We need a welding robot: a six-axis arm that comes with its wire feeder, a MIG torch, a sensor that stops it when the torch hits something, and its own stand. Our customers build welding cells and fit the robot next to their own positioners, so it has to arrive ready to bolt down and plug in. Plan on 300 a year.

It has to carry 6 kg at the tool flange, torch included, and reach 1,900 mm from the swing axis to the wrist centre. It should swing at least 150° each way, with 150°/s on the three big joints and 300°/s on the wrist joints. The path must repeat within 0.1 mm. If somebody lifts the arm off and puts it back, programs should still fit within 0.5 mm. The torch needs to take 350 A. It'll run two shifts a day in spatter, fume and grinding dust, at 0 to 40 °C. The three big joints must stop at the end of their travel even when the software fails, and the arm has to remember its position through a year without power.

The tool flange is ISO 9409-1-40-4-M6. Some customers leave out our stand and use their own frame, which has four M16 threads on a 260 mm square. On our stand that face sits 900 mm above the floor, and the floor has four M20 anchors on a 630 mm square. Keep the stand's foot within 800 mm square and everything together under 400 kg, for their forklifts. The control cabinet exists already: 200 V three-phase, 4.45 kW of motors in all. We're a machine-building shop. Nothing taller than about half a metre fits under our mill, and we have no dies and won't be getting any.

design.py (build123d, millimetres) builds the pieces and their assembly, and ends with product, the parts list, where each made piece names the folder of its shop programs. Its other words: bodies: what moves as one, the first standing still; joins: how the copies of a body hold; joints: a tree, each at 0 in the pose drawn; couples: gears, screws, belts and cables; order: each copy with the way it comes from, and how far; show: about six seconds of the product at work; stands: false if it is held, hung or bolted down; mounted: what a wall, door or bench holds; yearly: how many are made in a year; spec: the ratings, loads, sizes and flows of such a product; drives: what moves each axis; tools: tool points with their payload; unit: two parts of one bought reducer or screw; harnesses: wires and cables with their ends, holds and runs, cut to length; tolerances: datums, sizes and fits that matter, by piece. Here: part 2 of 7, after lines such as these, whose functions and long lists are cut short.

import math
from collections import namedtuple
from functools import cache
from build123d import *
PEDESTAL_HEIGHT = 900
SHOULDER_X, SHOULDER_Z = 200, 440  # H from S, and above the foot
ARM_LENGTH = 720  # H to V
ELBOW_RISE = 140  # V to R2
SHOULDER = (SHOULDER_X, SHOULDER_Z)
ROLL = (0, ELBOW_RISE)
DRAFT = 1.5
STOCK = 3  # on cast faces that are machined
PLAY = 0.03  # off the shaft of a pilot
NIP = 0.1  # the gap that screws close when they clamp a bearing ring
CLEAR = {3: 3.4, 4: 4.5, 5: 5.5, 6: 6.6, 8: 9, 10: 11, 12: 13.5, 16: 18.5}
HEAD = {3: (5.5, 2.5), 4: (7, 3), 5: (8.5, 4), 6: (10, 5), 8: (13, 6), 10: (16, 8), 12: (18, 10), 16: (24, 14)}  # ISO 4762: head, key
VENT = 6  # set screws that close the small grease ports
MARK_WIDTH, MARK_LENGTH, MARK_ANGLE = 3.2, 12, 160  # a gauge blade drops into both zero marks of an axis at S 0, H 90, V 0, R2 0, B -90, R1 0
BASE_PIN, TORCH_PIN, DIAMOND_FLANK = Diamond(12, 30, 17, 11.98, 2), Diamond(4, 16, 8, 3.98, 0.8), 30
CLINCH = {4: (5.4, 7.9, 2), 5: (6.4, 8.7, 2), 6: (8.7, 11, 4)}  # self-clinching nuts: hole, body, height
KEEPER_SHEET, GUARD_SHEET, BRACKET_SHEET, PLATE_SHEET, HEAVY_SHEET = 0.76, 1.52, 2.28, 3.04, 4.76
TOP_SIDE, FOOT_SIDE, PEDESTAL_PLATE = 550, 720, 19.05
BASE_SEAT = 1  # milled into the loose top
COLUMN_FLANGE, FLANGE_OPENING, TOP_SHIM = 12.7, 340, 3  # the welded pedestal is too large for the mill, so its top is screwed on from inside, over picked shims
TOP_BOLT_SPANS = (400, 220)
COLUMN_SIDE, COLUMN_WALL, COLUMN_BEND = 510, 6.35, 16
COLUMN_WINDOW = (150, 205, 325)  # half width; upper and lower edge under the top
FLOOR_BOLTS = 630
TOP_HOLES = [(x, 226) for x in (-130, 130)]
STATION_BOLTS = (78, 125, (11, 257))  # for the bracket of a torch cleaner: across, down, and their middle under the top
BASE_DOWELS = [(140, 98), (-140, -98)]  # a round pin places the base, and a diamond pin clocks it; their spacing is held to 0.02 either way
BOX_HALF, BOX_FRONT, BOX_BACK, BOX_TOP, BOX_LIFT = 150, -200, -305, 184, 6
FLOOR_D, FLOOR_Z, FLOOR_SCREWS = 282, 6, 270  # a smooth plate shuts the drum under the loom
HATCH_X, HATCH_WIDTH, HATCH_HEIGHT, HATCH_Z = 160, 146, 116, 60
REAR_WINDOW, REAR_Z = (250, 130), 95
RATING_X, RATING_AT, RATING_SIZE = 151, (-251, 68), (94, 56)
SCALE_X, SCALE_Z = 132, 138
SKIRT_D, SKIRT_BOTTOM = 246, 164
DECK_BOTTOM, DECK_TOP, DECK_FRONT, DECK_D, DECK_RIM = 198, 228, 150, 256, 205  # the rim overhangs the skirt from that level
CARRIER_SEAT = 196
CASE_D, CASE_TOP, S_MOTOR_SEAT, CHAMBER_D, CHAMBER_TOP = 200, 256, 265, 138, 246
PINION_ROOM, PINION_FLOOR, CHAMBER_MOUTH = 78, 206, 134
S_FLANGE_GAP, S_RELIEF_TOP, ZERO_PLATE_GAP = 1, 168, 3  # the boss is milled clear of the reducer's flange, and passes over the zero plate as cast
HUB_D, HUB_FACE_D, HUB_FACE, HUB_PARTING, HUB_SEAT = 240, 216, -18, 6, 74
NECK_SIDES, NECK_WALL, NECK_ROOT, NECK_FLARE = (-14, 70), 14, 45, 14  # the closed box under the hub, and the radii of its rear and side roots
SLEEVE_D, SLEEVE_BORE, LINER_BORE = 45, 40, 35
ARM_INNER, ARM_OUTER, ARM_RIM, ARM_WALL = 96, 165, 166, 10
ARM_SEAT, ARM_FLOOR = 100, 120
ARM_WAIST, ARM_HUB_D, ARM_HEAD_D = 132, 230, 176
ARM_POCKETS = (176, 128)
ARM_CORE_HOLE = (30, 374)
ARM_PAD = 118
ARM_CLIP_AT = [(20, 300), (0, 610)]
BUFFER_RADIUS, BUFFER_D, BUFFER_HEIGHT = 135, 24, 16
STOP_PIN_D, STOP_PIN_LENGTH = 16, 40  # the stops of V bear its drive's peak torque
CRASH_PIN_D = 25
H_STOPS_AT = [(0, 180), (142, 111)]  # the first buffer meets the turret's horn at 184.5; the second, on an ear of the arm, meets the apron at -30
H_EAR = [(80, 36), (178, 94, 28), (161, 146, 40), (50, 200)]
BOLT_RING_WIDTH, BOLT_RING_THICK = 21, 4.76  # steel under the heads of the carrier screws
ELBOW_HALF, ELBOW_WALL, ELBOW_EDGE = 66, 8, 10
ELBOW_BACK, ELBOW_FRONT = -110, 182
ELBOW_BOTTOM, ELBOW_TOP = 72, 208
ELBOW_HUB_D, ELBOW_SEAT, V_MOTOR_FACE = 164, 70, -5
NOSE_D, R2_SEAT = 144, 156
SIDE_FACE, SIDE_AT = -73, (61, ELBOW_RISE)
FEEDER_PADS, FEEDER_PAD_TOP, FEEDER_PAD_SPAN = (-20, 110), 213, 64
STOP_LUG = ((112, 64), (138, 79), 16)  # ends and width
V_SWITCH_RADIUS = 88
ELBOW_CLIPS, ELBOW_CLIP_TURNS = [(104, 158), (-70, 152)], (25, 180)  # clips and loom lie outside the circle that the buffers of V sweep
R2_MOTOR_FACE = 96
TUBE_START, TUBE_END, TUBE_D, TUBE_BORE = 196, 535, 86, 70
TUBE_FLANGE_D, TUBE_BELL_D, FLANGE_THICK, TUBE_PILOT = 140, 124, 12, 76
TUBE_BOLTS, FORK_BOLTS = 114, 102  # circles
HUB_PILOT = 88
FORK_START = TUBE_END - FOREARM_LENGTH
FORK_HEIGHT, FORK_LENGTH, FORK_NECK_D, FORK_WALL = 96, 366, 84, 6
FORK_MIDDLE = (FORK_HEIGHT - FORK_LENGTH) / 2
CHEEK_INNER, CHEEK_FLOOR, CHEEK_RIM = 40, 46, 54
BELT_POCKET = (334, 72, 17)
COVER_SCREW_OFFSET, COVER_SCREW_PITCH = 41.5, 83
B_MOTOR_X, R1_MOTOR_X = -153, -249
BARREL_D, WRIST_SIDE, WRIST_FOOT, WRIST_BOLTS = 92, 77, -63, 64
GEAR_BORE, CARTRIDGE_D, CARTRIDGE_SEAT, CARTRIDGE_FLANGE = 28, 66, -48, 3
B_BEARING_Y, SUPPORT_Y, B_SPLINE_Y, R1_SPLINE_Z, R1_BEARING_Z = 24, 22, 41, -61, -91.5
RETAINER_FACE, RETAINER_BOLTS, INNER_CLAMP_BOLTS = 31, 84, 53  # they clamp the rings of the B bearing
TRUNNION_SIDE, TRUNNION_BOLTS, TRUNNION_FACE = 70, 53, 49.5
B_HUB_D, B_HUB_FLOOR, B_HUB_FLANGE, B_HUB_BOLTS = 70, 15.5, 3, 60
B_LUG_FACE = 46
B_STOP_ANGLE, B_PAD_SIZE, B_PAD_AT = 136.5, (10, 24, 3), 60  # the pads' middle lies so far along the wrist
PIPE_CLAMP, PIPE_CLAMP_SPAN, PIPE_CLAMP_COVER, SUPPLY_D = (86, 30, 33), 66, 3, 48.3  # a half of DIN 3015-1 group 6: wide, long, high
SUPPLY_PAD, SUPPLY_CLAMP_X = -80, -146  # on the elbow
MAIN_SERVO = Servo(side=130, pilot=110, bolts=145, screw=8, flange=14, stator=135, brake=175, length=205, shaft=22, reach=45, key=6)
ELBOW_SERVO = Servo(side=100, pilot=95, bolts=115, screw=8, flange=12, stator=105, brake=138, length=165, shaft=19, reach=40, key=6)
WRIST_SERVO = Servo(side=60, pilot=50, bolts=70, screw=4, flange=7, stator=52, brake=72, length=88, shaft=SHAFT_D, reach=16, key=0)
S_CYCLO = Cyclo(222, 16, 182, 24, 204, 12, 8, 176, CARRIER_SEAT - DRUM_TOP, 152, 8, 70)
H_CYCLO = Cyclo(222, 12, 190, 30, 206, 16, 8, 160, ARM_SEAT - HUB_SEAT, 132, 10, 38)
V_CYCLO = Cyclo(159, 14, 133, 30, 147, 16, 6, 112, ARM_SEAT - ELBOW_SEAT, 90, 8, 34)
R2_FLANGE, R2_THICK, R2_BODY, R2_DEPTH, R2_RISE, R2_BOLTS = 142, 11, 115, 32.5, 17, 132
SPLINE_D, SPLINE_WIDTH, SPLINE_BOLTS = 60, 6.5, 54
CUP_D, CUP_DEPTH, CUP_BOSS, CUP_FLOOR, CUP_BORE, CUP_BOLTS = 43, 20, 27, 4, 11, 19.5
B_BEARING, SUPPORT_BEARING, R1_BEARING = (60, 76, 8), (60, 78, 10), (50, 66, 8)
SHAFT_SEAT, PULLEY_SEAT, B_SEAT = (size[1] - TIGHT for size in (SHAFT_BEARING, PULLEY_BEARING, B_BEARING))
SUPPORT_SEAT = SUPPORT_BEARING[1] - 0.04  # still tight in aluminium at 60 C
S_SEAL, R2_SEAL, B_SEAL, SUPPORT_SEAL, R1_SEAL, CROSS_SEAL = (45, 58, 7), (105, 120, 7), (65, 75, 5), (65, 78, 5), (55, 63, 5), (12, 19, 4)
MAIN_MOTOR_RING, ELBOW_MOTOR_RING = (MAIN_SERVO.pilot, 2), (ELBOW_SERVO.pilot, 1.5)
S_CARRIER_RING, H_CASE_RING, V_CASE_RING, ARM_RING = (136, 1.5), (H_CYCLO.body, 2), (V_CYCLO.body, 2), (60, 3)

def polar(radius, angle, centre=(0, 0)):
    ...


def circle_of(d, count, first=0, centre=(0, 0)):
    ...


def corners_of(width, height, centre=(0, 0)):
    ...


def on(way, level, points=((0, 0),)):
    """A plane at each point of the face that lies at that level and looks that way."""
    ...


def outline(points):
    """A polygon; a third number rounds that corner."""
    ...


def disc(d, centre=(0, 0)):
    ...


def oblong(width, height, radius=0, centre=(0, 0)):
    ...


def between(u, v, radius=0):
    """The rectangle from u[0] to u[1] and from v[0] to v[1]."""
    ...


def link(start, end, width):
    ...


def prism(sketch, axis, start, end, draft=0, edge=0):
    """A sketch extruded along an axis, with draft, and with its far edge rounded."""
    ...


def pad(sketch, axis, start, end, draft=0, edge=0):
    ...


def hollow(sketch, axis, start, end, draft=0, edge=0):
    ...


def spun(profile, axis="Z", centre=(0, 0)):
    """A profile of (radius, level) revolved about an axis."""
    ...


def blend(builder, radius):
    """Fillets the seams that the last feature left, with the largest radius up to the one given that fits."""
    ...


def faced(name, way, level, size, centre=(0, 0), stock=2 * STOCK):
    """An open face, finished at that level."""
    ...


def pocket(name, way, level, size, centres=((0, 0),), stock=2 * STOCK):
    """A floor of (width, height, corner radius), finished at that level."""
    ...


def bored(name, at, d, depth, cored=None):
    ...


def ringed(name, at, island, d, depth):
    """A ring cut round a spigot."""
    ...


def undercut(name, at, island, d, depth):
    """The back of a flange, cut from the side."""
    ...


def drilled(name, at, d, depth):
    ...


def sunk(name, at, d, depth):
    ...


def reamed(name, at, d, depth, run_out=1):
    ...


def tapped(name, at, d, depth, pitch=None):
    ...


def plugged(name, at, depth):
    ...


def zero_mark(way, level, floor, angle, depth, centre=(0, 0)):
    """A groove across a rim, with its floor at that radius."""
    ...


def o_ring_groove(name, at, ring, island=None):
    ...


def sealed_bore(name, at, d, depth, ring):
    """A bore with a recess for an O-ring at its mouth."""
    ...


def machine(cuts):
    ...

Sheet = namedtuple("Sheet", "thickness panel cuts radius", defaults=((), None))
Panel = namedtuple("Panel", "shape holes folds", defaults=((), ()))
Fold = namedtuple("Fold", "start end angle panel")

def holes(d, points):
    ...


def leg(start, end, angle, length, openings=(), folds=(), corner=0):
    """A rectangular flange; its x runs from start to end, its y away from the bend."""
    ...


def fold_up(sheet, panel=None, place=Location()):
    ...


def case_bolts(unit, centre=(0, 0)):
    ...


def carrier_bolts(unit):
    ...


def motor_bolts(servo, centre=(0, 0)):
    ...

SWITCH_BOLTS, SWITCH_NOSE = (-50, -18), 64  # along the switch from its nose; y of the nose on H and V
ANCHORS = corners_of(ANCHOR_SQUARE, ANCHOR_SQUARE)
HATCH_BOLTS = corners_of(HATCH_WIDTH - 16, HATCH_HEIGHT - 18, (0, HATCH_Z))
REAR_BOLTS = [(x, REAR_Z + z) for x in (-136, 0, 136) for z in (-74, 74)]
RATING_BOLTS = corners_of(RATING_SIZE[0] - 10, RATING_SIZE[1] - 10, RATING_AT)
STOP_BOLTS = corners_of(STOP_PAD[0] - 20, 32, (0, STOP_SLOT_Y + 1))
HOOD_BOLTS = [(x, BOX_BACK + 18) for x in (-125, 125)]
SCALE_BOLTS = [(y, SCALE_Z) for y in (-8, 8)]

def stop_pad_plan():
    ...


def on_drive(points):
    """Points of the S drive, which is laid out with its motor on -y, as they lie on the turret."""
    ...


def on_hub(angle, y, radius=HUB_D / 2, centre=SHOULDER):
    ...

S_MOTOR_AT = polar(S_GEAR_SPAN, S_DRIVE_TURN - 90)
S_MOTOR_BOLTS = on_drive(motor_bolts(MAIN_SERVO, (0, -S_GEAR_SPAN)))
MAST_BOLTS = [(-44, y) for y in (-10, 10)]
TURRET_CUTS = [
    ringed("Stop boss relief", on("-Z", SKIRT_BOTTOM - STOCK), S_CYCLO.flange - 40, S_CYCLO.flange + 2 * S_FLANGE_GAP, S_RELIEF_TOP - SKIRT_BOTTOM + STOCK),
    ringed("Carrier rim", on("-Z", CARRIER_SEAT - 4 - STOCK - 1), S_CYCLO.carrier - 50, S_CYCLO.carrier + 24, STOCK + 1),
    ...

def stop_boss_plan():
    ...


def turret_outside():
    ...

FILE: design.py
@cache
def turret_room():
    rim = S_CYCLO.carrier / 2 + 9
    with BuildPart() as room:
        add(spun([(0, SKIRT_BOTTOM - 1), (SKIRT_D / 2 - 8, SKIRT_BOTTOM - 1), (SKIRT_D / 2 - 9, DECK_BOTTOM - 1, 3), (rim, DECK_BOTTOM - 1, 3), (rim, CARRIER_SEAT - 4 - STOCK),
                  (CHAMBER_MOUTH / 2 - STOCK, CARRIER_SEAT - 4 - STOCK), (CHAMBER_MOUTH / 2 - STOCK, PINION_FLOOR - 6), (CHAMBER_D / 2, PINION_FLOOR - 1),
                  (CHAMBER_D / 2, CHAMBER_TOP, 4), (SLEEVE_D / 2 - STOCK, CHAMBER_TOP), (SLEEVE_D / 2 - STOCK, CASE_TOP + 5), (0, CASE_TOP + 5)]))
        hollow(link(*on_drive(MAST_BOLTS), 14), "Z", CHAMBER_TOP, CHAMBER_TOP - 5, 10)  # keeps the mast's screws out of the grease
        for centre in S_MOTOR_BOLTS[:2]:  # and the motor's
            hollow(disc(18, centre), "Z", CHAMBER_TOP, CHAMBER_TOP - 6, 10)
        hollow(stop_boss_plan(), "Z", DECK_BOTTOM, SKIRT_BOTTOM)
        add(spun([(0, PINION_FLOOR), (PINION_ROOM / 2, PINION_FLOOR, 4), (PINION_ROOM / 2, DECK_TOP - 2), (MAIN_SERVO.pilot / 2 - STOCK, DECK_TOP + 8, 6),
                  (MAIN_SERVO.pilot / 2 - STOCK, S_MOTOR_SEAT + 5), (0, S_MOTOR_SEAT + 5)], "Z", S_MOTOR_AT))
        add(spun([(0, HUB_FACE - 5), (MAIN_SERVO.pilot / 2 - STOCK, HUB_FACE - 5), (MAIN_SERVO.pilot / 2 - STOCK, HUB_FACE + 25), (H_CYCLO.body / 2 - STOCK, HUB_FACE + 25, 5),
                  (H_CYCLO.body / 2 - STOCK, HUB_SEAT + 5), (0, HUB_SEAT + 5)], "Y", SHOULDER))
        pad(outline([(90, 268, 12), (120, 234, 12), (146, 234, 12), (218, 312, 10), (104, 326, 12)]), "Y", NECK_SIDES[0] + NECK_WALL, NECK_SIDES[1] - NECK_WALL)
        pad(disc(36, (146, 284)), "Y", NECK_SIDES[1] - NECK_WALL, NECK_SIDES[1] + 6)  # the neck's core is held and cleared through this
        for side in (-1, 1):  # recesses above the motor
            pad(outline([(SHOULDER_X + side * x, SHOULDER_Z + z, 3) for x, z in ((16, 74), (66, 74), (16, 102))]), "Y", HUB_FACE - 5, HUB_FACE + 10)
        pad(outline([(SHOULDER_X + x, SHOULDER_Z + z, 3) for x, z in ((72, -8), (100, -8), (91, 44), (72, 44))]), "Y", HUB_FACE - 5, HUB_FACE + 10)  # and one in front of it
    return room.part


def make_turret():
    with BuildPart() as turret:
        add(turret_outside())
        add(turret_room(), mode=Mode.SUBTRACT)
        machine(TURRET_CUTS)
    return turret.part


# ---------------------------------------------------------------- Lower arm
ARM_HEAD = (0, ARM_LENGTH)
ARM_PARTING = (ARM_INNER + ARM_OUTER) / 2
BUFFERS = [polar(BUFFER_RADIUS, -90 + angle, ARM_HEAD) for angle in (24, -38)]
V_RING_RADIUS, V_RING_POSTS = 91, (-10, -70, -130)
V_RING_BOLTS = [polar(V_RING_RADIUS, angle, ARM_HEAD) for angle in V_RING_POSTS]
ARM_COVER_BOLTS = [circle_of(d + 18, 6, 0) for d in ARM_POCKETS]
RING_BRACKET_Y, RING_BRACKET_PAIR = 134, (-11.5, 11.5)
ARM_CUTS = [
    bored("H carrier seat", on("-Y", ARM_INNER), H_CYCLO.carrier, ARM_SEAT - ARM_INNER, 0),
    bored("V carrier seat", on("-Y", ARM_INNER, [ARM_HEAD]), V_CYCLO.carrier, ARM_SEAT - ARM_INNER, 0),
    o_ring_groove("Carrier", on("-Y", ARM_SEAT, [(0, 0), ARM_HEAD]), ARM_RING),
    drilled("H carrier", on("-Y", ARM_SEAT, carrier_bolts(H_CYCLO)), CLEAR[10], 25),
    drilled("V carrier", on("-Y", ARM_SEAT, [(x, z + ARM_LENGTH) for x, z in carrier_bolts(V_CYCLO)]), CLEAR[8], 25),
    reamed("Stop pins", on("-Y", ARM_INNER, BUFFERS), STOP_PIN_D, STOP_PIN_LENGTH - BUFFER_HEIGHT + 1, run_out=0),
    reamed("H stop pin", on("-Y", ARM_INNER, H_STOPS_AT), CRASH_PIN_D, ARM_OUTER - ARM_INNER + 1),
    zero_mark("-Y", ARM_INNER, H_CYCLO.flange / 2 + 1, MARK_ANGLE, 12),
    zero_mark("-Y", ARM_INNER, V_CYCLO.flange / 2 + 0.5, MARK_ANGLE, 8, ARM_HEAD),
    plugged("Grease inlets", on("+Y", ARM_FLOOR + 2, [(0, 0), ARM_HEAD]), ARM_FLOOR - ARM_SEAT + 6),  # grease goes through the reducer to the motor's side
    tapped("V ring", on("-Y", ARM_INNER, V_RING_BOLTS), 4, 14),
    *[ringed("Cover rim", on("+Y", ARM_RIM + STOCK + 1, [centre]), d - 6, d + 38, STOCK + 1) for d, centre in zip(ARM_POCKETS, ((0, 0), ARM_HEAD))],
    pocket("Clip pads", "+Y", ARM_RIM, (66, 30, 10), [(x + 10, z) for x, z in ARM_CLIP_AT], STOCK + 1),
    ringed("H bolt seats", on("+Y", ARM_FLOOR + STOCK), H_CYCLO.carrier_bolts - BOLT_RING_WIDTH - 1, H_CYCLO.carrier_bolts + BOLT_RING_WIDTH + 1, STOCK),
    ringed("V bolt seats", on("+Y", ARM_FLOOR + STOCK, [ARM_HEAD]), V_CYCLO.carrier_bolts - BOLT_RING_WIDTH - 1, V_CYCLO.carrier_bolts + BOLT_RING_WIDTH + 1, STOCK),
    tapped("Hub cover", on("+Y", ARM_RIM, ARM_COVER_BOLTS[0]), 4, 10),
    tapped("Head cover", on("+Y", ARM_RIM, [(x, z + ARM_LENGTH) for x, z in ARM_COVER_BOLTS[1]]), 4, 10),
    tapped("Clips", on("+Y", ARM_RIM, ARM_CLIP_AT), 6, 14),
    pocket("Front pad", "+Y", ARM_INNER - 1, (24, 56, 10), [(ARM_PAD + 12, 0)], 60),
    pocket("Bottom pad", "+Y", ARM_INNER - 1, (76, 24, 10), [(0, -ARM_PAD - 12)], 60),
    tapped("Ring brackets", on("+X", ARM_PAD, [(RING_BRACKET_Y, 0)]) + on("-Z", -ARM_PAD, [(x, RING_BRACKET_Y) for x in RING_BRACKET_PAIR]), 6, 13),
    tapped("Spare boss", on("+X", ARM_WAIST / 2 + 6, [(ARM_PARTING, 262)]), 6, 10),
]


def arm_plan(inset):
    """Two hubs and a waist, run into each other by long arcs."""
    with BuildSketch() as plan:
        Circle(ARM_HUB_D / 2 - inset)
        add(disc(ARM_HEAD_D - 2 * inset, ARM_HEAD))
        add(between((inset - ARM_WAIST / 2, ARM_WAIST / 2 - inset), (0, ARM_LENGTH)))
        fillet(plan.vertices().filter_by_position(Axis.Y, 20, 200), 600 + inset)
        fillet(plan.vertices().filter_by_position(Axis.Y, ARM_LENGTH - 100, ARM_LENGTH - 20), 1400 + inset)
    return plan.sketch


@cache
def arm_outside():
    with BuildPart() as arm:
        for face in (ARM_INNER, ARM_OUTER):
            pad(arm_plan(0), "Y", ARM_PARTING, face, DRAFT, 6)
            pad(outline(H_EAR), "Y", ARM_PARTING, face, DRAFT, 3)
        lugs = [between((40, 99), (ARM_LENGTH - 82, ARM_LENGTH - 4), 8), between((-102, -40), (ARM_LENGTH - 124, ARM_LENGTH - 62), 8),
                between((90, ARM_PAD + STOCK), (-15, 15), 5), between((-26, 26), (-ARM_PAD - STOCK, -90), 5)]
        for lug in lugs:
            pad(lug, "Y", ARM_PARTING, ARM_INNER, DRAFT, 3)
            pad(lug, "Y", ARM_PARTING, ARM_PARTING + 16, DRAFT, 3)
        pad(oblong(30, 30, 5, (ARM_PARTING, 262)), "X", ARM_WAIST / 2 - 4, ARM_WAIST / 2 + 6, 10, 2)
        for d, centre in zip(ARM_POCKETS, ((0, 0), ARM_HEAD)):
            pad(disc(d + 32, centre), "Y", ARM_OUTER, ARM_RIM + STOCK, 10)
        for centre in ARM_CLIP_AT:
            pad(oblong(52, 20, 8, (centre[0] + 10, centre[1])), "Y", ARM_OUTER, ARM_RIM + STOCK, 10)
    return arm.part


@cache
def arm_room():
    with BuildPart() as room:
        for face in (ARM_INNER + ARM_WALL, ARM_OUTER - ARM_WALL):
            pad(oblong(ARM_WAIST - 2 * ARM_WALL, ARM_LENGTH - 180, 30, (0, ARM_LENGTH / 2 + 8)), "Y", ARM_PARTING, face, DRAFT, 6)
        pad(between((-35, 35), (ARM_FLOOR + 8, ARM_OUTER - ARM_WALL - 2), 6), "Z", 0, ARM_LENGTH)
        for d, centre in zip(ARM_POCKETS, ((0, 0), ARM_HEAD)):
            pad(disc(d, centre), "Y", ARM_OUTER + 6, ARM_FLOOR + 2, DRAFT, 5)
        hollow(disc(STOP_PIN_D + 16, BUFFERS[0]), "Y", ARM_INNER, ARM_OUTER)
        hollow(disc(2 * CRASH_PIN_D, H_STOPS_AT[0]), "Y", ARM_INNER, ARM_OUTER)
        pad(disc(ARM_CORE_HOLE[0], (0, ARM_CORE_HOLE[1])), "Y", ARM_PARTING, ARM_INNER - 2)
    return room.part


def make_lower_arm():
    with BuildPart() as arm:
        add(arm_outside())
        add(arm_room(), mode=Mode.SUBTRACT)
        machine(ARM_CUTS)
    return arm.part


# ---------------------------------------------------------------- Cast covers: the rim's face lies on z = 0
Cover = namedtuple("Cover", "length width corner rim height slope edge screw bolts humps", defaults=((),))
COVER_FLANGE, COVER_SEAT, COVER_WALL = 5, 4, 4
FORK_COVER_BOLTS = [(COVER_SCREW_PITCH * (k - 1.5), side * COVER_SCREW_OFFSET) for k in range(4) for side in (-1, 1)]
FORK_COVER_BOLTS += [(COVER_SCREW_OFFSET - FORK_MIDDLE, 0)]
FORK_COVER = Cover(FORK_LENGTH, FORK_HEIGHT, FORK_HEIGHT / 2, 12, 15, 25, 4, 4, FORK_COVER_BOLTS)
SIDE_COVER = Cover(188, 120, 24, 6, 29, 3, 8, 4, corners_of(177, 52) + corners_of(70, 109), [(132, 37)])
REAR_COVER = Cover(130, 134, 12, 14, 22, 5, 6, 5, corners_of(113, 117))


def cover_cuts(cover):
    return [
        faced("Rim", "-Z", 0, (cover.length + 10, cover.width + 10), stock=STOCK + 1),
        sunk("Screw seats", on("+Z", COVER_FLANGE, cover.bolts), HEAD[cover.screw][0] + 1, COVER_FLANGE - COVER_SEAT),
        drilled("Screws", on("+Z", COVER_SEAT, cover.bolts), CLEAR[cover.screw], COVER_SEAT + 1),
    ]


def crown_plan(cover, inset):
    return oblong(cover.length - 2 * inset, cover.width - 2 * inset, max(cover.corner, cover.rim + 12) - inset)


def crowns(cover):
    return [cover, *[cover._replace(length=length, height=height) for length, height in cover.humps]]


def cover_outside(cover):
    with BuildPart() as body:
        pad(oblong(cover.length, cover.width, cover.corner), "Z", -2, COVER_FLANGE, 3, 1)
        for crown in crowns(cover):
            pad(crown_plan(crown, cover.rim), "Z", COVER_FLANGE, crown.height, cover.slope, cover.edge)
        fillet(body.faces().filter_by(Plane.XY).sort_by(Axis.Z)[1].inner_wires()[0].edges(), 2.5)
        for centre in cover.bolts:
            hollow(disc(HEAD[cover.screw][0] + 3, centre), "Z", COVER_FLANGE, crowns(cover)[-1].height + 1, -2)
    return body.part


def cover_room(cover):
    with BuildPart() as room:
        for crown in crowns(cover):
            pad(crown_plan(crown, cover.rim + COVER_WALL), "Z", COVER_SEAT, crown.height - COVER_WALL, cover.slope, max(cover.edge - COVER_WALL, 2))
        pad(crown_plan(cover, cover.rim + COVER_WALL), "Z", COVER_SEAT, -2, -3)
        for centre in cover.bolts:
            hollow(disc(HEAD[cover.screw][0] + 2 + 2 * COVER_WALL, centre), "Z", -2, crowns(cover)[-1].height, -2)
    return room.part


def cast_cover(cover):
    add(cover_outside(cover))
    add(cover_room(cover), mode=Mode.SUBTRACT)
    machine(cover_cuts(cover))


def make_fork_cover():
    with BuildPart() as cover:
        cast_cover(FORK_COVER)
    return cover.part


def make_side_cover():
    with BuildPart() as cover:
        cast_cover(SIDE_COVER)
    return cover.part


REAR_BOSS_D, REAR_BOSS_DEPTH = 14, 10  # under the loom's clip
REAR_COVER_CUTS = [tapped("Clip", on("+Z", REAR_COVER.height), 6, REAR_BOSS_DEPTH + 2)]


def rear_cover_room():
    return cover_room(REAR_COVER) - prism(disc(REAR_BOSS_D), "Z", REAR_COVER.height - REAR_BOSS_DEPTH, REAR_COVER.height, -10)


def make_rear_cover():
    with BuildPart() as cover:
        add(cover_outside(REAR_COVER))
        add(rear_cover_room(), mode=Mode.SUBTRACT)
        machine(cover_cuts(REAR_COVER) + REAR_COVER_CUTS)
    return cover.part


# ---------------------------------------------------------------- Elbow housing
def moved(points, centre):
    return [(u + centre[0], v + centre[1]) for u, v in points]


R2_PLATE_THICK, R2_PLATE_EARS = 8, 38
R2_POST_SIZE, R2_POST_BOLTS, R2_POST_THREADS = (30, 23, 10), (14.5, 24), (7.5, 17)  # long, high, thick; along it; above the side face
R2_POSTS_AT = [(R2_MOTOR_FACE + R2_PLATE_THICK, ELBOW_RISE + side * R2_PLATE_EARS) for side in (-1, 1)]
R2_CASE_BOLTS = circle_of(R2_BOLTS, 12, 15)
V_GUARD_BOLTS = [(87, z) for z in (-6, 22)]
ELBOW_POST_AT = (-30, ELBOW_RISE - 11)
FEEDER_PAD_BOLTS = [(x, y) for x in FEEDER_PADS for y in (-FEEDER_PAD_SPAN / 2, FEEDER_PAD_SPAN / 2)]
SUPPLY_BOLTS = [(SUPPLY_PAD, side * FEEDER_PAD_SPAN / 2) for side in (-1, 1)]
GLAND_THREAD, GLAND_PITCH, GLAND_BORE, GLAND_AT = 25, 1.5, 16, (-80, -26)
GLAND_SEAT = Plane((*GLAND_AT, ELBOW_BOTTOM - GLAND_AT[1] * math.tan(math.radians(DRAFT))), x_dir=(1, 0, 0), z_dir=(0, *polar(1, -90 - DRAFT)))
CHIN = [(68, ELBOW_BOTTOM, 14), (68, -32, 22), (106, -32, 14), (112, 2, 14), (R2_SEAT + 12, 84), (R2_SEAT + 12, ELBOW_TOP), (ELBOW_BACK - 20, ELBOW_TOP), (ELBOW_BACK - 20, ELBOW_BOTTOM)]
ELBOW_CUTS = [
    faced("Side face", "-Y", SIDE_FACE, (SIDE_COVER.length + 10, SIDE_COVER.width + 10), SIDE_AT, STOCK + 1),
    tapped("Side cover", on("-Y", SIDE_FACE, moved(SIDE_COVER.bolts, SIDE_AT)), 4, 10),
    tapped("R2 motor posts", on("-Y", SIDE_FACE, [(x + along, z) for x, z in R2_POSTS_AT for along in R2_POST_BOLTS]), 4, 12),
    pocket("V motor face", "-Y", V_MOTOR_FACE, (ELBOW_SERVO.side + 8, ELBOW_SERVO.side + 8, 10), stock=STOCK + 1),
    *sealed_bore("V motor pilot", on("-Y", V_MOTOR_FACE), ELBOW_SERVO.pilot, 26, ELBOW_MOTOR_RING),
    tapped("V motor", on("-Y", V_MOTOR_FACE, motor_bolts(ELBOW_SERVO)), 8, 16),
    tapped("V guard", on("-Y", -ELBOW_HALF, V_GUARD_BOLTS), 6, 13),
    ringed("Reducer face", on("+Y", ELBOW_SEAT + STOCK + 1), V_CYCLO.body - 20, ELBOW_HUB_D + 6, STOCK + 1),
    *sealed_bore("Reducer seat", on("+Y", ELBOW_SEAT), V_CYCLO.body, V_CYCLO.depth + 2, V_CASE_RING),
    plugged("Grease outlets", [on_hub(angle, 29, ELBOW_HUB_D / 2 + 1, (0, 0)) for angle in (175, 230)], 26),
    tapped("Reducer", on("+Y", ELBOW_SEAT, case_bolts(V_CYCLO)), 6, 18),
    zero_mark("+Y", ELBOW_SEAT, V_CYCLO.flange / 2, MARK_ANGLE, 8),
    tapped("Clips", on("+Y", ELBOW_HALF, ELBOW_CLIPS), 6, 11),
    drilled("Tie post", on("+Y", ELBOW_HALF, [ELBOW_POST_AT]), CLEAR[5], ELBOW_WALL + 1),
    faced("Nose", "+X", R2_SEAT, (NOSE_D + 16, NOSE_D + 30), ROLL),
    bored("R2 reducer seat", on("+X", R2_SEAT, [ROLL]), R2_BODY, R2_DEPTH + 1.5),
    tapped("R2 reducer", on("+X", R2_SEAT, moved(R2_CASE_BOLTS, ROLL)), 5, 14),
    faced("Rear face", "-X", ELBOW_BACK, (2 * ELBOW_HALF + 10, 150), ROLL),
    tapped("Rear cover", on("-X", ELBOW_BACK, moved(REAR_COVER.bolts, ROLL)), 5, 10),
    faced("Switch pad", "-Z", -V_SWITCH_RADIUS, (44, 80), (0, ELBOW_SEAT / 2)),
    tapped("Switch", on("-Z", -V_SWITCH_RADIUS, [(0, SWITCH_NOSE + y) for y in SWITCH_BOLTS]), 4, 10),
    faced("Feeder pads", "+Z", FEEDER_PAD_TOP, (FEEDER_PADS[1] - SUPPLY_PAD + 40, 110), ((FEEDER_PADS[1] + SUPPLY_PAD) / 2, 0), STOCK + 2),
    tapped("Feeder bracket", on("+Z", FEEDER_PAD_TOP, FEEDER_PAD_BOLTS), 6, 16),
    tapped("Supply bracket", on("+Z", FEEDER_PAD_TOP, SUPPLY_BOLTS), 6, 16),
    tapped("Loom gland", [GLAND_SEAT], GLAND_THREAD, 13, GLAND_PITCH),
]


def roof(axis, level, way, radius=400):
    """All that lies beyond a shallow ridge: an end face that stands along the pull takes its draft from this."""
    slope = radius * math.tan(math.radians(2))
    side = "Z" if axis == "X" else "X"
    points = [(level - way * slope, -radius), (level, 0), (level - way * slope, radius), (level + way * 100, radius), (level + way * 100, -radius)]
    return prism(outline(points), side, -radius, radius)

@cache
def elbow_outside():
    with BuildSketch() as web:
        add(outline([(0, -32), *CHIN[2:], (-70, ELBOW_BOTTOM, 14), (-70, 0)]))
        Circle(ELBOW_HUB_D / 2)
        fillet([v for v in web.vertices() if abs(math.hypot(v.X, v.Y) - ELBOW_HUB_D / 2) < 0.01 and v.Y > -40 and abs(v.Y) > 1], 8)
    with BuildPart() as elbow:
        pad(outline(CHIN), "Y", 0, -ELBOW_HALF, DRAFT, ELBOW_EDGE)
        pad(web.sketch, "Y", 0, ELBOW_HALF, DRAFT, ELBOW_EDGE)
        for y in (-50, 50):  # raised panel of the chin
            pad(outline([(104, 4), (116, 0, 4), (174, 85), (156, 85)]), "Y", 0, y, DRAFT)
        add(spun([(0, 112), (ELBOW_HALF - 6, 112), (NOSE_D / 2, 142, 20), (NOSE_D / 2, R2_SEAT + 10), (0, R2_SEAT + 10)], "X", ROLL))
        add(roof("X", R2_SEAT + STOCK + 2, 1), mode=Mode.SUBTRACT)
        add(roof("X", ELBOW_BACK - STOCK - 2, -1), mode=Mode.SUBTRACT)
        pad(disc(ELBOW_HUB_D + 2), "Y", 0, ELBOW_SEAT + STOCK, 1)
        pad(disc(ELBOW_HUB_D + 2), "Y", 0, V_MOTOR_FACE - 2, 3, 2)
        pad(between((-17, 17), (-V_SWITCH_RADIUS - STOCK, -70), 4), "Y", 0, SWITCH_NOSE, 1)
        pad(oblong(SIDE_COVER.length + 2, SIDE_COVER.width + 2, SIDE_COVER.corner, SIDE_AT), "Y", -50, SIDE_FACE - STOCK, DRAFT)
        pad(link(*STOP_LUG), "Y", ELBOW_HALF - 2, ARM_INNER - 3, DRAFT, 2)
        blend(elbow, 3)
        for x in (SUPPLY_PAD, *FEEDER_PADS):
            for y in (-44, 44):
                pad(between((x - 13, x + 13), (ELBOW_TOP - 8, FEEDER_PAD_TOP + STOCK + 1), 4), "Y", 0, y, DRAFT)
    return elbow.part


@cache
def elbow_room():
    inner = ELBOW_HALF - ELBOW_WALL
    with BuildPart() as room:
        pad(between((-inner, inner), (ELBOW_BOTTOM + ELBOW_WALL + 2, ELBOW_TOP - ELBOW_WALL - 1), 14), "X", ELBOW_BACK + 14, R2_SEAT - 19, 0, 6)
        pad(oblong(100, 102, 22, ROLL), "X", ELBOW_BACK + 20, ELBOW_BACK - 10)
        pad(disc(R2_BODY - 2 * STOCK, ROLL), "X", 100, R2_SEAT + 10)
        pad(oblong(SIDE_COVER.length - 30, 66, 8, (SIDE_AT[0] - 4, ELBOW_RISE)), "Y", 0, SIDE_FACE - 10)
        pad(oblong(SIDE_COVER.length - 86, 88, 14, (SIDE_AT[0] - 28, ELBOW_RISE)), "Y", 0, SIDE_FACE - 10)
        for face in (-inner + 10, inner - 4):  # the chin is cored from the inside
            pad(outline([(80, 100), (80, 8, 8), (102, 8, 8), (135, 60, 8), (135, 100)]), "Y", 0, face, 0, 5)
        add(spun([(0, V_MOTOR_FACE - 5), (ELBOW_SERVO.pilot / 2 - STOCK, V_MOTOR_FACE - 5), (ELBOW_SERVO.pilot / 2 - STOCK, V_MOTOR_FACE + 24), (V_CYCLO.body / 2 - STOCK, V_MOTOR_FACE + 24, 5),
                  (V_CYCLO.body / 2 - STOCK, ELBOW_SEAT + 5), (0, ELBOW_SEAT + 5)], "Y"))
    return room.part


def make_elbow_housing():
    with BuildPart() as elbow:
        add(elbow_outside())
        add(elbow_room(), mode=Mode.SUBTRACT)
        machine(ELBOW_CUTS)
    return elbow.part


# ---------------------------------------------------------------- Forearm tube
TUBE_DOWEL = [polar(TUBE_BOLTS / 2, 202.5)]
FORK_DOWEL = [polar(FORK_BOLTS / 2, 90)]  # the fork goes back on in one position only, true to the R2 mark
TUBE_CUTS = [
    faced("Rear face", "-X", TUBE_START, (TUBE_FLANGE_D + 6, TUBE_FLANGE_D + 6)),
    bored("Rear pilot", on("-X", TUBE_START), HUB_PILOT, 6, TUBE_BORE),
    undercut("Screw seats", on("-X", TUBE_START + FLANGE_THICK), TUBE_BOLTS - 13, TUBE_FLANGE_D + 2, 6),
    drilled("Hub", on("-X", TUBE_START, circle_of(TUBE_BOLTS, 8)), CLEAR[6], FLANGE_THICK + 1),
    reamed("Dowel", on("-X", TUBE_START, TUBE_DOWEL), 6, FLANGE_THICK + 1),
    faced("Front face", "+X", TUBE_END, (TUBE_BELL_D + 6, TUBE_BELL_D + 6)),
    bored("Front pilot", on("+X", TUBE_END), TUBE_PILOT, 7),
    tapped("Fork", on("+X", TUBE_END, circle_of(FORK_BOLTS, 8, 22.5)), 6, 15),
    reamed("Fork dowel", on("+X", TUBE_END, FORK_DOWEL), 6, 10.5),
]


@cache
def tube_outside():
    seat = TUBE_START + FLANGE_THICK
    with BuildPart() as tube:
        add(spun([(0, TUBE_START - 10), (TUBE_FLANGE_D / 2, TUBE_START - 10), (TUBE_FLANGE_D / 2, seat + 2), (TUBE_D / 2, seat + 5, 6), (TUBE_D / 2, TUBE_END - 38, 10),
                  (TUBE_BELL_D / 2, TUBE_END - 24, 8), (TUBE_BELL_D / 2, TUBE_END + 10), (0, TUBE_END + 10)], "X"))
        add(roof("X", TUBE_START - STOCK - 2, -1), mode=Mode.SUBTRACT)
        add(roof("X", TUBE_END + STOCK + 2, 1), mode=Mode.SUBTRACT)
    return tube.part


def tube_room():
    return prism(disc(TUBE_BORE), "X", TUBE_START - 10, TUBE_END + 10)


def make_forearm_tube():
    with BuildPart() as tube:
        add(tube_outside())
        add(tube_room(), mode=Mode.SUBTRACT)
        machine(TUBE_CUTS)
    return tube.part


# ---------------------------------------------------------------- Wrist fork
MOTOR_PLATE_BOLTS = corners_of(78, 36)
TRUNNION_HOLES = corners_of(TRUNNION_BOLTS, TRUNNION_BOLTS)
TRUNNION_DOWELS, TRUNNION_JACKS = (circle_of(73, 2, angle) for angle in (32, 58))
B_PADS = [Rot(0, side * B_STOP_ANGLE, 0) * on("-Z" if side < 0 else "+Z", -side * (B_LUG_FACE + B_PAD_SIZE[2]), [(B_PAD_AT, 0)])[0].location for side in (-1, 1)]


def cheek_cuts(way, motor_x):
    side = 1 if way == "+Y" else -1
    return [
        faced("Rim", way, side * CHEEK_RIM, (FORK_LENGTH + 10, FORK_HEIGHT + 6), (FORK_MIDDLE, 0), STOCK + 1),
        pocket("Belt pocket", way, side * CHEEK_FLOOR, BELT_POCKET, [((BELT_POCKET[1] - BELT_POCKET[0]) / 2, 0)], CHEEK_RIM - CHEEK_FLOOR),
        bored("Trunnion seat", on(way, side * CHEEK_FLOOR), B_SEAL[0], CHEEK_FLOOR - CHEEK_INNER + 1),
        tapped("Trunnion " + way, on(way, side * CHEEK_FLOOR, TRUNNION_HOLES), 4, 8),
        tapped("Motor plate " + way, on(way, side * CHEEK_FLOOR, moved(MOTOR_PLATE_BOLTS, (motor_x, 0))), 4, 9),
        tapped("Cover " + way, on(way, side * CHEEK_RIM, moved(FORK_COVER.bolts, (FORK_MIDDLE, 0))), 4, 10),
    ]


FORK_CUTS = [
    *cheek_cuts("+Y", B_MOTOR_X),
    *cheek_cuts("-Y", R1_MOTOR_X),
    reamed("Trunnion dowels", on("+Y", CHEEK_FLOOR, TRUNNION_DOWELS), 3, CHEEK_FLOOR - CHEEK_INNER + 1),
    zero_mark("+Y", CHEEK_RIM, BARREL_D / 2, 0, CHEEK_RIM - CHEEK_INNER + 0.5),
    faced("Spigot end", "-X", FORK_START - 5, (TUBE_BELL_D + 30, TUBE_BELL_D + 6)),
    ringed("Spigot", on("-X", FORK_START - 5), TUBE_PILOT - PLAY, TUBE_BELL_D + 30, 5),
    undercut("Screw seats", on("-X", FORK_START + FLANGE_THICK), FORK_BOLTS - 13, TUBE_BELL_D + 24, 6),
    drilled("Tube", on("-X", FORK_START, circle_of(FORK_BOLTS, 8, 22.5)), CLEAR[6], FLANGE_THICK + 1),
    reamed("Tube dowel", on("-X", FORK_START, FORK_DOWEL), 6, 7),
]


@cache
def fork_outside():
    seat, root = FORK_START + FLANGE_THICK, FORK_HEIGHT - FORK_LENGTH
    with BuildPart() as belly:
        low = -FORK_HEIGHT / 2 - 3
        pad(oblong(100, 90, 28, (root + 36, 0)), "Z", low + 8, low - 2, 20)
        add(prism(outline([(-50, 0), (-50, low + 0.2), (0, low - 1), (50, low + 0.2), (50, 0)]), "X", FORK_START, 0), mode=Mode.INTERSECT)
    with BuildPart() as fork:
        for side in (-1, 1):
            pad(oblong(FORK_LENGTH + 2, FORK_HEIGHT + 2, FORK_HEIGHT, (FORK_MIDDLE, 0)), "Y", 0, side * (CHEEK_RIM + STOCK), 1.1)
        add(spun([(0, FORK_START - 15), (TUBE_BELL_D / 2, FORK_START - 15), (TUBE_BELL_D / 2, seat + 2), (FORK_NECK_D / 2, seat + 4, 3), (FORK_NECK_D / 2 + 1, root), (0, root)], "X"))
        blend(fork, 8)
        for side in (-1, 1):
            pad(between((FORK_START - 2, seat + 2), (-15, 15), 3), "Y", 0, side * (TUBE_BELL_D / 2 + (10 if side > 0 else -10)), 1.1)  # tab on the flange
            pad(between((30, FORK_HEIGHT / 2 + 3), (-13, 13), 2), "Y", 0, CHEEK_RIM + STOCK if side > 0 else -20, 1.1)  # pad of the B mark, on the far cheek
        add(belly.part)
        add(roof("X", FORK_START - 5 - STOCK - 2, -1), mode=Mode.SUBTRACT)
    return fork.part


@cache
def fork_room():
    half = FORK_HEIGHT / 2
    with BuildPart() as room:
        pad(disc(FORK_NECK_D - 2 * FORK_WALL - 4), "X", FORK_START - 15, R1_MOTOR_X)
        for side in (-1, 1):
            pad(outline([(-304, FORK_WALL - half, 30), (-118, FORK_WALL - half, 8), (-88, 0, 34), (-118, half - FORK_WALL, 8), (-304, half - FORK_WALL, 30)]), "Y", 0, side * CHEEK_INNER, 0, 4)
            pad(oblong(BELT_POCKET[0] - 4, BELT_POCKET[1] - 4, BELT_POCKET[2], ((BELT_POCKET[1] - BELT_POCKET[0]) / 2, 0)), "Y", side * (CHEEK_FLOOR + 2), side * (CHEEK_RIM + 5))
        for x in (B_MOTOR_X, R1_MOTOR_X):
            pad(oblong(WRIST_SERVO.side + 6, WRIST_SERVO.side + 4, 6, (x, 0)), "Y", -CHEEK_RIM, CHEEK_RIM)
        pad(oblong(60, 56, 6, (B_MOTOR_X - 20, 0)), "Y", 0, -CHEEK_RIM)  # fingers reach the motors' plugs through these two
        pad(oblong(60, 56, 14, (R1_MOTOR_X - 19, 0)), "Y", 0, CHEEK_RIM)
        pad(outline([(half + 5, -half - 5), (half + 5, half + 5), (-112, half + 5), (-78, 0, 40), (-112, -half - 5)]), "Y", -CHEEK_INNER, CHEEK_INNER)
        wedge = 180 - B_STOP_ANGLE  # the anvil that carries the stop pads of B
        apex = (-(B_LUG_FACE + B_PAD_SIZE[2]) / math.sin(math.radians(wedge)), 0)
        hollow(outline([(*apex, 3), polar(34, 180 - wedge, apex), (-90, 0), polar(34, 180 + wedge, apex)]), "Y", -B_PAD_SIZE[1] / 2 - 2, B_PAD_SIZE[1] / 2 + 2)
        pad(disc(B_SEAL[0] - 2 * STOCK), "Y", -CHEEK_RIM, CHEEK_RIM)
    return room.part


def make_wrist_fork():
    with BuildPart() as fork:
        add(fork_outside())
        add(fork_room(), mode=Mode.SUBTRACT)
        machine(FORK_CUTS)
    return fork.part


# ---------------------------------------------------------------- Wrist body
WRIST_HALF = WRIST_SIDE / 2
CROSS_BOLTS = circle_of(39, 4, 45)
CUP_SEAT, CUP_PILOT = B_SPLINE_Y - CUP_DEPTH, 2
CUP_DOWELS, CUP_HOLES = circle_of(CUP_BOLTS, 2), [polar(CUP_BOLTS / 2, side * angle) for side in (-1, 1) for angle in (45, 90, 135)]
SPLINE_HOLES = circle_of(SPLINE_BOLTS, 12, 15)
B_HUB_HOLES, B_HUB_DOWELS = circle_of(B_HUB_BOLTS, 6), circle_of(B_HUB_BOLTS - 14, 2)
RETAINER_HOLES, INNER_CLAMP_HOLES = circle_of(RETAINER_BOLTS, 8, 22.5), circle_of(INNER_CLAMP_BOLTS, 6)
CARTRIDGE_HOLES, R1_HOLES, R1_DOWEL = circle_of(38, 4, 45), corners_of(WRIST_BOLTS, WRIST_BOLTS), [(34.5, 22.5)]
GREASE_OUTLETS = on("-X", -BARREL_D / 2, [(0, 0), (B_HUB_FLOOR + B_HUB_FLANGE, 0)])  # of the mitre gears and of the B set
WRIST_CUTS = [
    faced("Foot", "-Z", WRIST_FOOT, (WRIST_SIDE + 20, WRIST_SIDE + 6)),
    bored("Cartridge seat", on("-Z", WRIST_FOOT), CARTRIDGE_D, CARTRIDGE_SEAT - WRIST_FOOT, GEAR_BORE - 2 * STOCK),
    bored("Gear room", on("-Z", CARTRIDGE_SEAT), GEAR_BORE, 16 - CARTRIDGE_SEAT),
    tapped("R1 cartridge", on("-Z", CARTRIDGE_SEAT, CARTRIDGE_HOLES), 3, 8),
    tapped("R1 housing", on("-Z", WRIST_FOOT, R1_HOLES), 4, 12),
    reamed("R1 dowel", on("-Z", WRIST_FOOT, R1_DOWEL), 3, 6.5),
    faced("Gear side", "-Y", -WRIST_HALF, (BARREL_D + 10, 120), (0, -8)),
    bored("Gear side bearing seat", on("-Y", -WRIST_HALF), SUPPORT_SEAT, WRIST_HALF - SUPPORT_Y, GEAR_BORE - 2 * STOCK),
    ringed("Inner ring relief", on("-Y", -SUPPORT_Y), 0, 71, 0.5),
    ringed("Gear side floor", on("-Y", 0.5 - SUPPORT_Y), 0, 50, 0.5),
    bored("Cross cartridge seat", on("-Y", 1 - SUPPORT_Y), GEAR_BORE + 1, SUPPORT_Y - 1),
    tapped("Cross cartridge", on("-Y", 1 - SUPPORT_Y, CROSS_BOLTS), 3, 7),
    faced("Reducer side", "+Y", WRIST_HALF, (BARREL_D + 10, 120), (0, -8)),
    ringed("Retainer face", on("+Y", WRIST_HALF), B_BEARING[0] - 10, BARREL_D + 0.6, WRIST_HALF - RETAINER_FACE + NIP),
    bored("Reducer side bearing seat", on("+Y", RETAINER_FACE - NIP), B_SEAT, RETAINER_FACE - NIP - B_BEARING_Y, 0),
    bored("Cup hub seat", on("+Y", B_BEARING_Y), B_HUB_D, B_BEARING_Y - B_HUB_FLOOR, 0),
    tapped("Retainer", on("+Y", RETAINER_FACE - NIP, RETAINER_HOLES), 3, 8.5),
    tapped("Cup hub", on("+Y", B_HUB_FLOOR, B_HUB_HOLES), 3, 8),
    reamed("Cup hub dowels", on("+Y", B_HUB_FLOOR, B_HUB_DOWELS), 4, 9.5, run_out=0),
    zero_mark("+Y", RETAINER_FACE - NIP, BARREL_D / 2 - 2, 0, 8),
    plugged("Grease inlet", on("+X", BARREL_D / 2 + 2, [(0, -18)]), 11),
    drilled("Grease way", on("+X", BARREL_D / 2 + 2, [(0, -18)]), 6, 38),
    tapped("Grease outlet", GREASE_OUTLETS, VENT, 8),
    drilled("Outlet way", GREASE_OUTLETS[:1], 4, 34),
    drilled("Outlet way", GREASE_OUTLETS[1:], 4, 12),
]


@cache
def wrist_outside():
    end = WRIST_HALF + STOCK + 1
    with BuildPart() as wrist:
        pad(disc(BARREL_D), "Y", -end, end)
        add(prism(outline([(-60, 2 - end), (0, -end), (60, 2 - end), (60, end - 2), (0, end), (-60, end - 2)]), "Z", -60, 60), mode=Mode.INTERSECT)
        pad(disc(CARTRIDGE_D + 8), "Z", -20, WRIST_FOOT)
        blend(wrist, 4)
        for side in (-1, 1):
            pad(between((-WRIST_HALF, WRIST_HALF), (WRIST_FOOT - STOCK - 1, WRIST_FOOT + 14)), "X", 0, side * WRIST_HALF, 1.1, 3)
        pad(oblong(30, 56, 8, (0, -6)), "X", 0, BARREL_D / 2 + 2, DRAFT, 2)
        for side in (-1, 1):
            pad(outline([(-24, WRIST_FOOT - 3.5), (24, WRIST_FOOT - 3.5), (16, WRIST_FOOT + 20, 10), (-16, WRIST_FOOT + 20, 10)]), "X", 0, side * B_LUG_FACE, DRAFT, 1)  # stop lugs
            for y in (-WRIST_BOLTS / 2, WRIST_BOLTS / 2):  # ribs over the screws of the R1 housing
                pad(oblong(11, 20, 4.5, (y, WRIST_FOOT + 12)), "X", 0, side * (WRIST_HALF - 1), 1.1, 3)
    return wrist.part


@cache
def wrist_room():
    with BuildPart() as room:
        pad(disc(GEAR_BORE - 2 * STOCK), "Z", WRIST_FOOT - 10, 13, 0, 3)
        pad(disc(GEAR_BORE - 2 * STOCK - 1), "Y", -WRIST_HALF, 0)
        pad(disc(SUPPORT_BEARING[1] - 2 * STOCK), "Y", -WRIST_HALF - 10, -SUPPORT_Y - 2, 0, 3)
        pad(disc(B_BEARING[1] - 2 * STOCK), "Y", WRIST_HALF + 10, B_BEARING_Y + 2, 0, 3)
    return room.part


def make_wrist_body():
    with BuildPart() as wrist:
        add(wrist_outside())
        add(wrist_room(), mode=Mode.SUBTRACT)
        machine(WRIST_CUTS)
    return wrist.part


# ================================================================ Sheet pieces
GUARD_BEND, BRACKET_BEND = 2 * GUARD_SHEET, 2 * BRACKET_SHEET  # outer radii


def from_sheet(sheet):
    with BuildPart() as piece:
        fold_up(sheet)
    return piece.part


# ---------------------------------------------------------------- Pedestal
COLUMN_HEIGHT = PEDESTAL_HEIGHT + BASE_SEAT - 2 * PEDESTAL_PLATE - TOP_SHIM - COLUMN_FLANGE
TOP_BOLTS = corners_of(*TOP_BOLT_SPANS) + corners_of(*TOP_BOLT_SPANS[::-1])
PIPE_CLAMP_BOLTS = [(side * PIPE_CLAMP_SPAN / 2, 0) for side in (-1, 1)]
PEDESTAL_TOP_CUTS = [
    pocket("Base seats", "+Z", PEDESTAL_PLATE - BASE_SEAT, (116, 116, 10), corners_of(214, 214), BASE_SEAT),
    tapped("Anchors", on("+Z", PEDESTAL_PLATE - BASE_SEAT, ANCHORS), 16, PEDESTAL_PLATE + 5),
    reamed("Dowels", on("+Z", PEDESTAL_PLATE - BASE_SEAT, BASE_DOWELS), BASE_PIN.d, PEDESTAL_PLATE),
    drilled("Spare holes", on("+Z", PEDESTAL_PLATE, TOP_HOLES), 12, PEDESTAL_PLATE + 1),
    tapped("Column", on("-Z", 0, TOP_BOLTS), 10, 12),
]


def pedestal_top():
    return Sheet(PEDESTAL_PLATE, Panel(oblong(TOP_SIDE, TOP_SIDE, 12)), PEDESTAL_TOP_CUTS)


def column_flange():
    plate = oblong(COLUMN_SIDE - COLUMN_WALL, COLUMN_SIDE - COLUMN_WALL, COLUMN_BEND + COLUMN_WALL / 2)
    return Sheet(COLUMN_FLANGE, Panel(plate, [oblong(FLANGE_OPENING, FLANGE_OPENING, 40)]), [drilled("Top", on("+Z", COLUMN_FLANGE, TOP_BOLTS), CLEAR[10], COLUMN_FLANGE + 1)])


def pedestal_foot():
    return Sheet(PEDESTAL_PLATE, Panel(oblong(FOOT_SIDE, FOOT_SIDE, 40), [oblong(420, 420, 40), *holes(22, corners_of(FLOOR_BOLTS, FLOOR_BOLTS))]))


def column_half():
    half = COLUMN_SIDE / 2 - COLUMN_WALL - COLUMN_BEND
    width, upper, lower = COLUMN_WINDOW
    window = (PEDESTAL_HEIGHT - PEDESTAL_PLATE - lower, PEDESTAL_HEIGHT - PEDESTAL_PLATE - upper)
    notch = (half - width, half + 30)
    *spans, (middle, drop) = STATION_BOLTS
    station = holes(CLEAR[8], corners_of(*spans, (middle, PEDESTAL_HEIGHT - PEDESTAL_PLATE - drop)))
    return Sheet(COLUMN_WALL, Panel(between((-half, half), (0, COLUMN_HEIGHT)), station, [
        leg((-half, 0), (-half, COLUMN_HEIGHT), -90, half, [between(window, notch, 15)]),
        leg((half, COLUMN_HEIGHT), (half, 0), -90, half, [between([COLUMN_HEIGHT - z for z in window], notch, 15)])]), radius=COLUMN_BEND)


def make_pedestal_top():
    return from_sheet(pedestal_top())


def make_column_flange():
    return from_sheet(column_flange())


def make_pedestal_foot():
    return from_sheet(pedestal_foot())


def make_column_half():
    return from_sheet(column_half())


# ---------------------------------------------------------------- Plates and guards of the base
Socket = namedtuple("Socket", "at opening bolts insert_bolts")  # EN 175301-801
SIGNAL_SOCKET = Socket((-38, REAR_Z - 10), (36, 66), (32, 83), (27, 57))  # size 10 B
POWER_SOCKET = Socket((38, REAR_Z), (36, 86), (32, 103), (27, 77.5))  # size 16 B
PANEL_SOCKETS = (SIGNAL_SOCKET, POWER_SOCKET)
BOARD_AT, BOARD_SIZE, BOARD_BOLTS, BOARD_THICK, STANDOFF = (-94, REAR_Z + 14), (46, 64), (36, 54), 1.6, 8
BATTERY_CLIP_AT, EARTH_STUD_AT = (-90, REAR_Z - 26), (96, REAR_Z - 30)
SWITCH_GUARD_SIZE, SWITCH_GUARD_RADIUS, HOOD_DEPTH = (72, 84, 33), 4, 80
SWITCH_CHEEK, SWITCH_NOTCH = (34, 75, 29), (47, 64, 18)  # a cheek: from the middle, long, high; its notch: from, to, and the height that is left


def hatch_plate():
    return Sheet(BRACKET_SHEET, Panel(oblong(HATCH_WIDTH, HATCH_HEIGHT, 6, (0, HATCH_Z)), holes(CLEAR[5], HATCH_BOLTS)))


def rating_plate():
    return Sheet(0.76, Panel(oblong(*RATING_SIZE, 3, RATING_AT), holes(CLEAR[3], RATING_BOLTS)))


def zero_plate():
    top = SKIRT_BOTTOM - ZERO_PLATE_GAP
    notch = oblong(MARK_WIDTH, 12, 0, (0, top))
    return Sheet(GUARD_SHEET, Panel(between((-14, 14), (SCALE_Z - 7, top), 2), [notch, *holes(CLEAR[4], SCALE_BOLTS)]))


def stop_plate():
    """It holds the stop block and its buffers down in their slot."""
    return Sheet(PLATE_SHEET, Panel(stop_pad_plan(), holes(CLEAR[5], STOP_BOLTS)))


def drum_floor():
    return Sheet(GUARD_SHEET, Panel(disc(FLOOR_D), holes(CLEAR[4], circle_of(FLOOR_SCREWS, 4, 45))))


CONNECTOR_PLATE_CUTS = [
    drilled("Sockets", on("+Z", PLATE_SHEET, [p for socket in PANEL_SOCKETS for p in corners_of(*socket.bolts, socket.at)]), CLINCH[4][0], 4),
    drilled("Battery clip", on("+Z", PLATE_SHEET, [BATTERY_CLIP_AT]), CLINCH[6][0], 4),
    drilled("Earth stud", on("+Z", PLATE_SHEET, [EARTH_STUD_AT]), 5, 4),
]


def connector_plate():
    openings = [oblong(*socket.opening, 2, socket.at) for socket in PANEL_SOCKETS] + holes(CLEAR[5], REAR_BOLTS) + holes(4.2, corners_of(*BOARD_BOLTS, BOARD_AT))
    return Sheet(PLATE_SHEET, Panel(oblong(2 * BOX_HALF - 10, 166, 8, (0, REAR_Z)), openings), CONNECTOR_PLATE_CUTS)


def connector_hood():
    back, front, half, drop = BOX_BACK - HOOD_DEPTH, BOX_BACK + 34, BOX_HALF, BOX_TOP - 16
    top = outline([(-half, back), (half, back), (half, BOX_BACK + 4), (half - 8, front, 6), (64, front, 6), (64, BOX_BACK + 4, 4),
                   (-64, BOX_BACK + 4, 4), (-64, front, 6), (8 - half, front, 6), (-half, BOX_BACK + 4)])
    wing = [(0, 0), (HOOD_DEPTH, 0), (HOOD_DEPTH, 50, 8), (24, drop, 8), (0, drop, 3)]
    return Sheet(BRACKET_SHEET, Panel(top, holes(CLEAR[6], HOOD_BOLTS), [
        Fold((half, BOX_BACK), (half, back), -90, Panel(outline(wing))),
        Fold((-half, back), (-half, BOX_BACK), -90, Panel(outline([(HOOD_DEPTH - p[0], *p[1:]) for p in wing[::-1]])))]))


def hat(thickness, width, length, height, brim, angle, in_top=(), in_brim=(), cuts=()):
    """A hat section along y."""
    bend = 2 * thickness
    half = width / 2 - bend
    foot = leg((0, height - 2 * bend), (length, height - 2 * bend), -angle, brim, in_brim, corner=4)
    sides = [leg((side * half, side * length / 2), (side * half, -side * length / 2), angle, height - 2 * bend, folds=[foot]) for side in (-1, 1)]
    return Sheet(thickness, Panel(oblong(2 * half, length), in_top, sides), cuts)
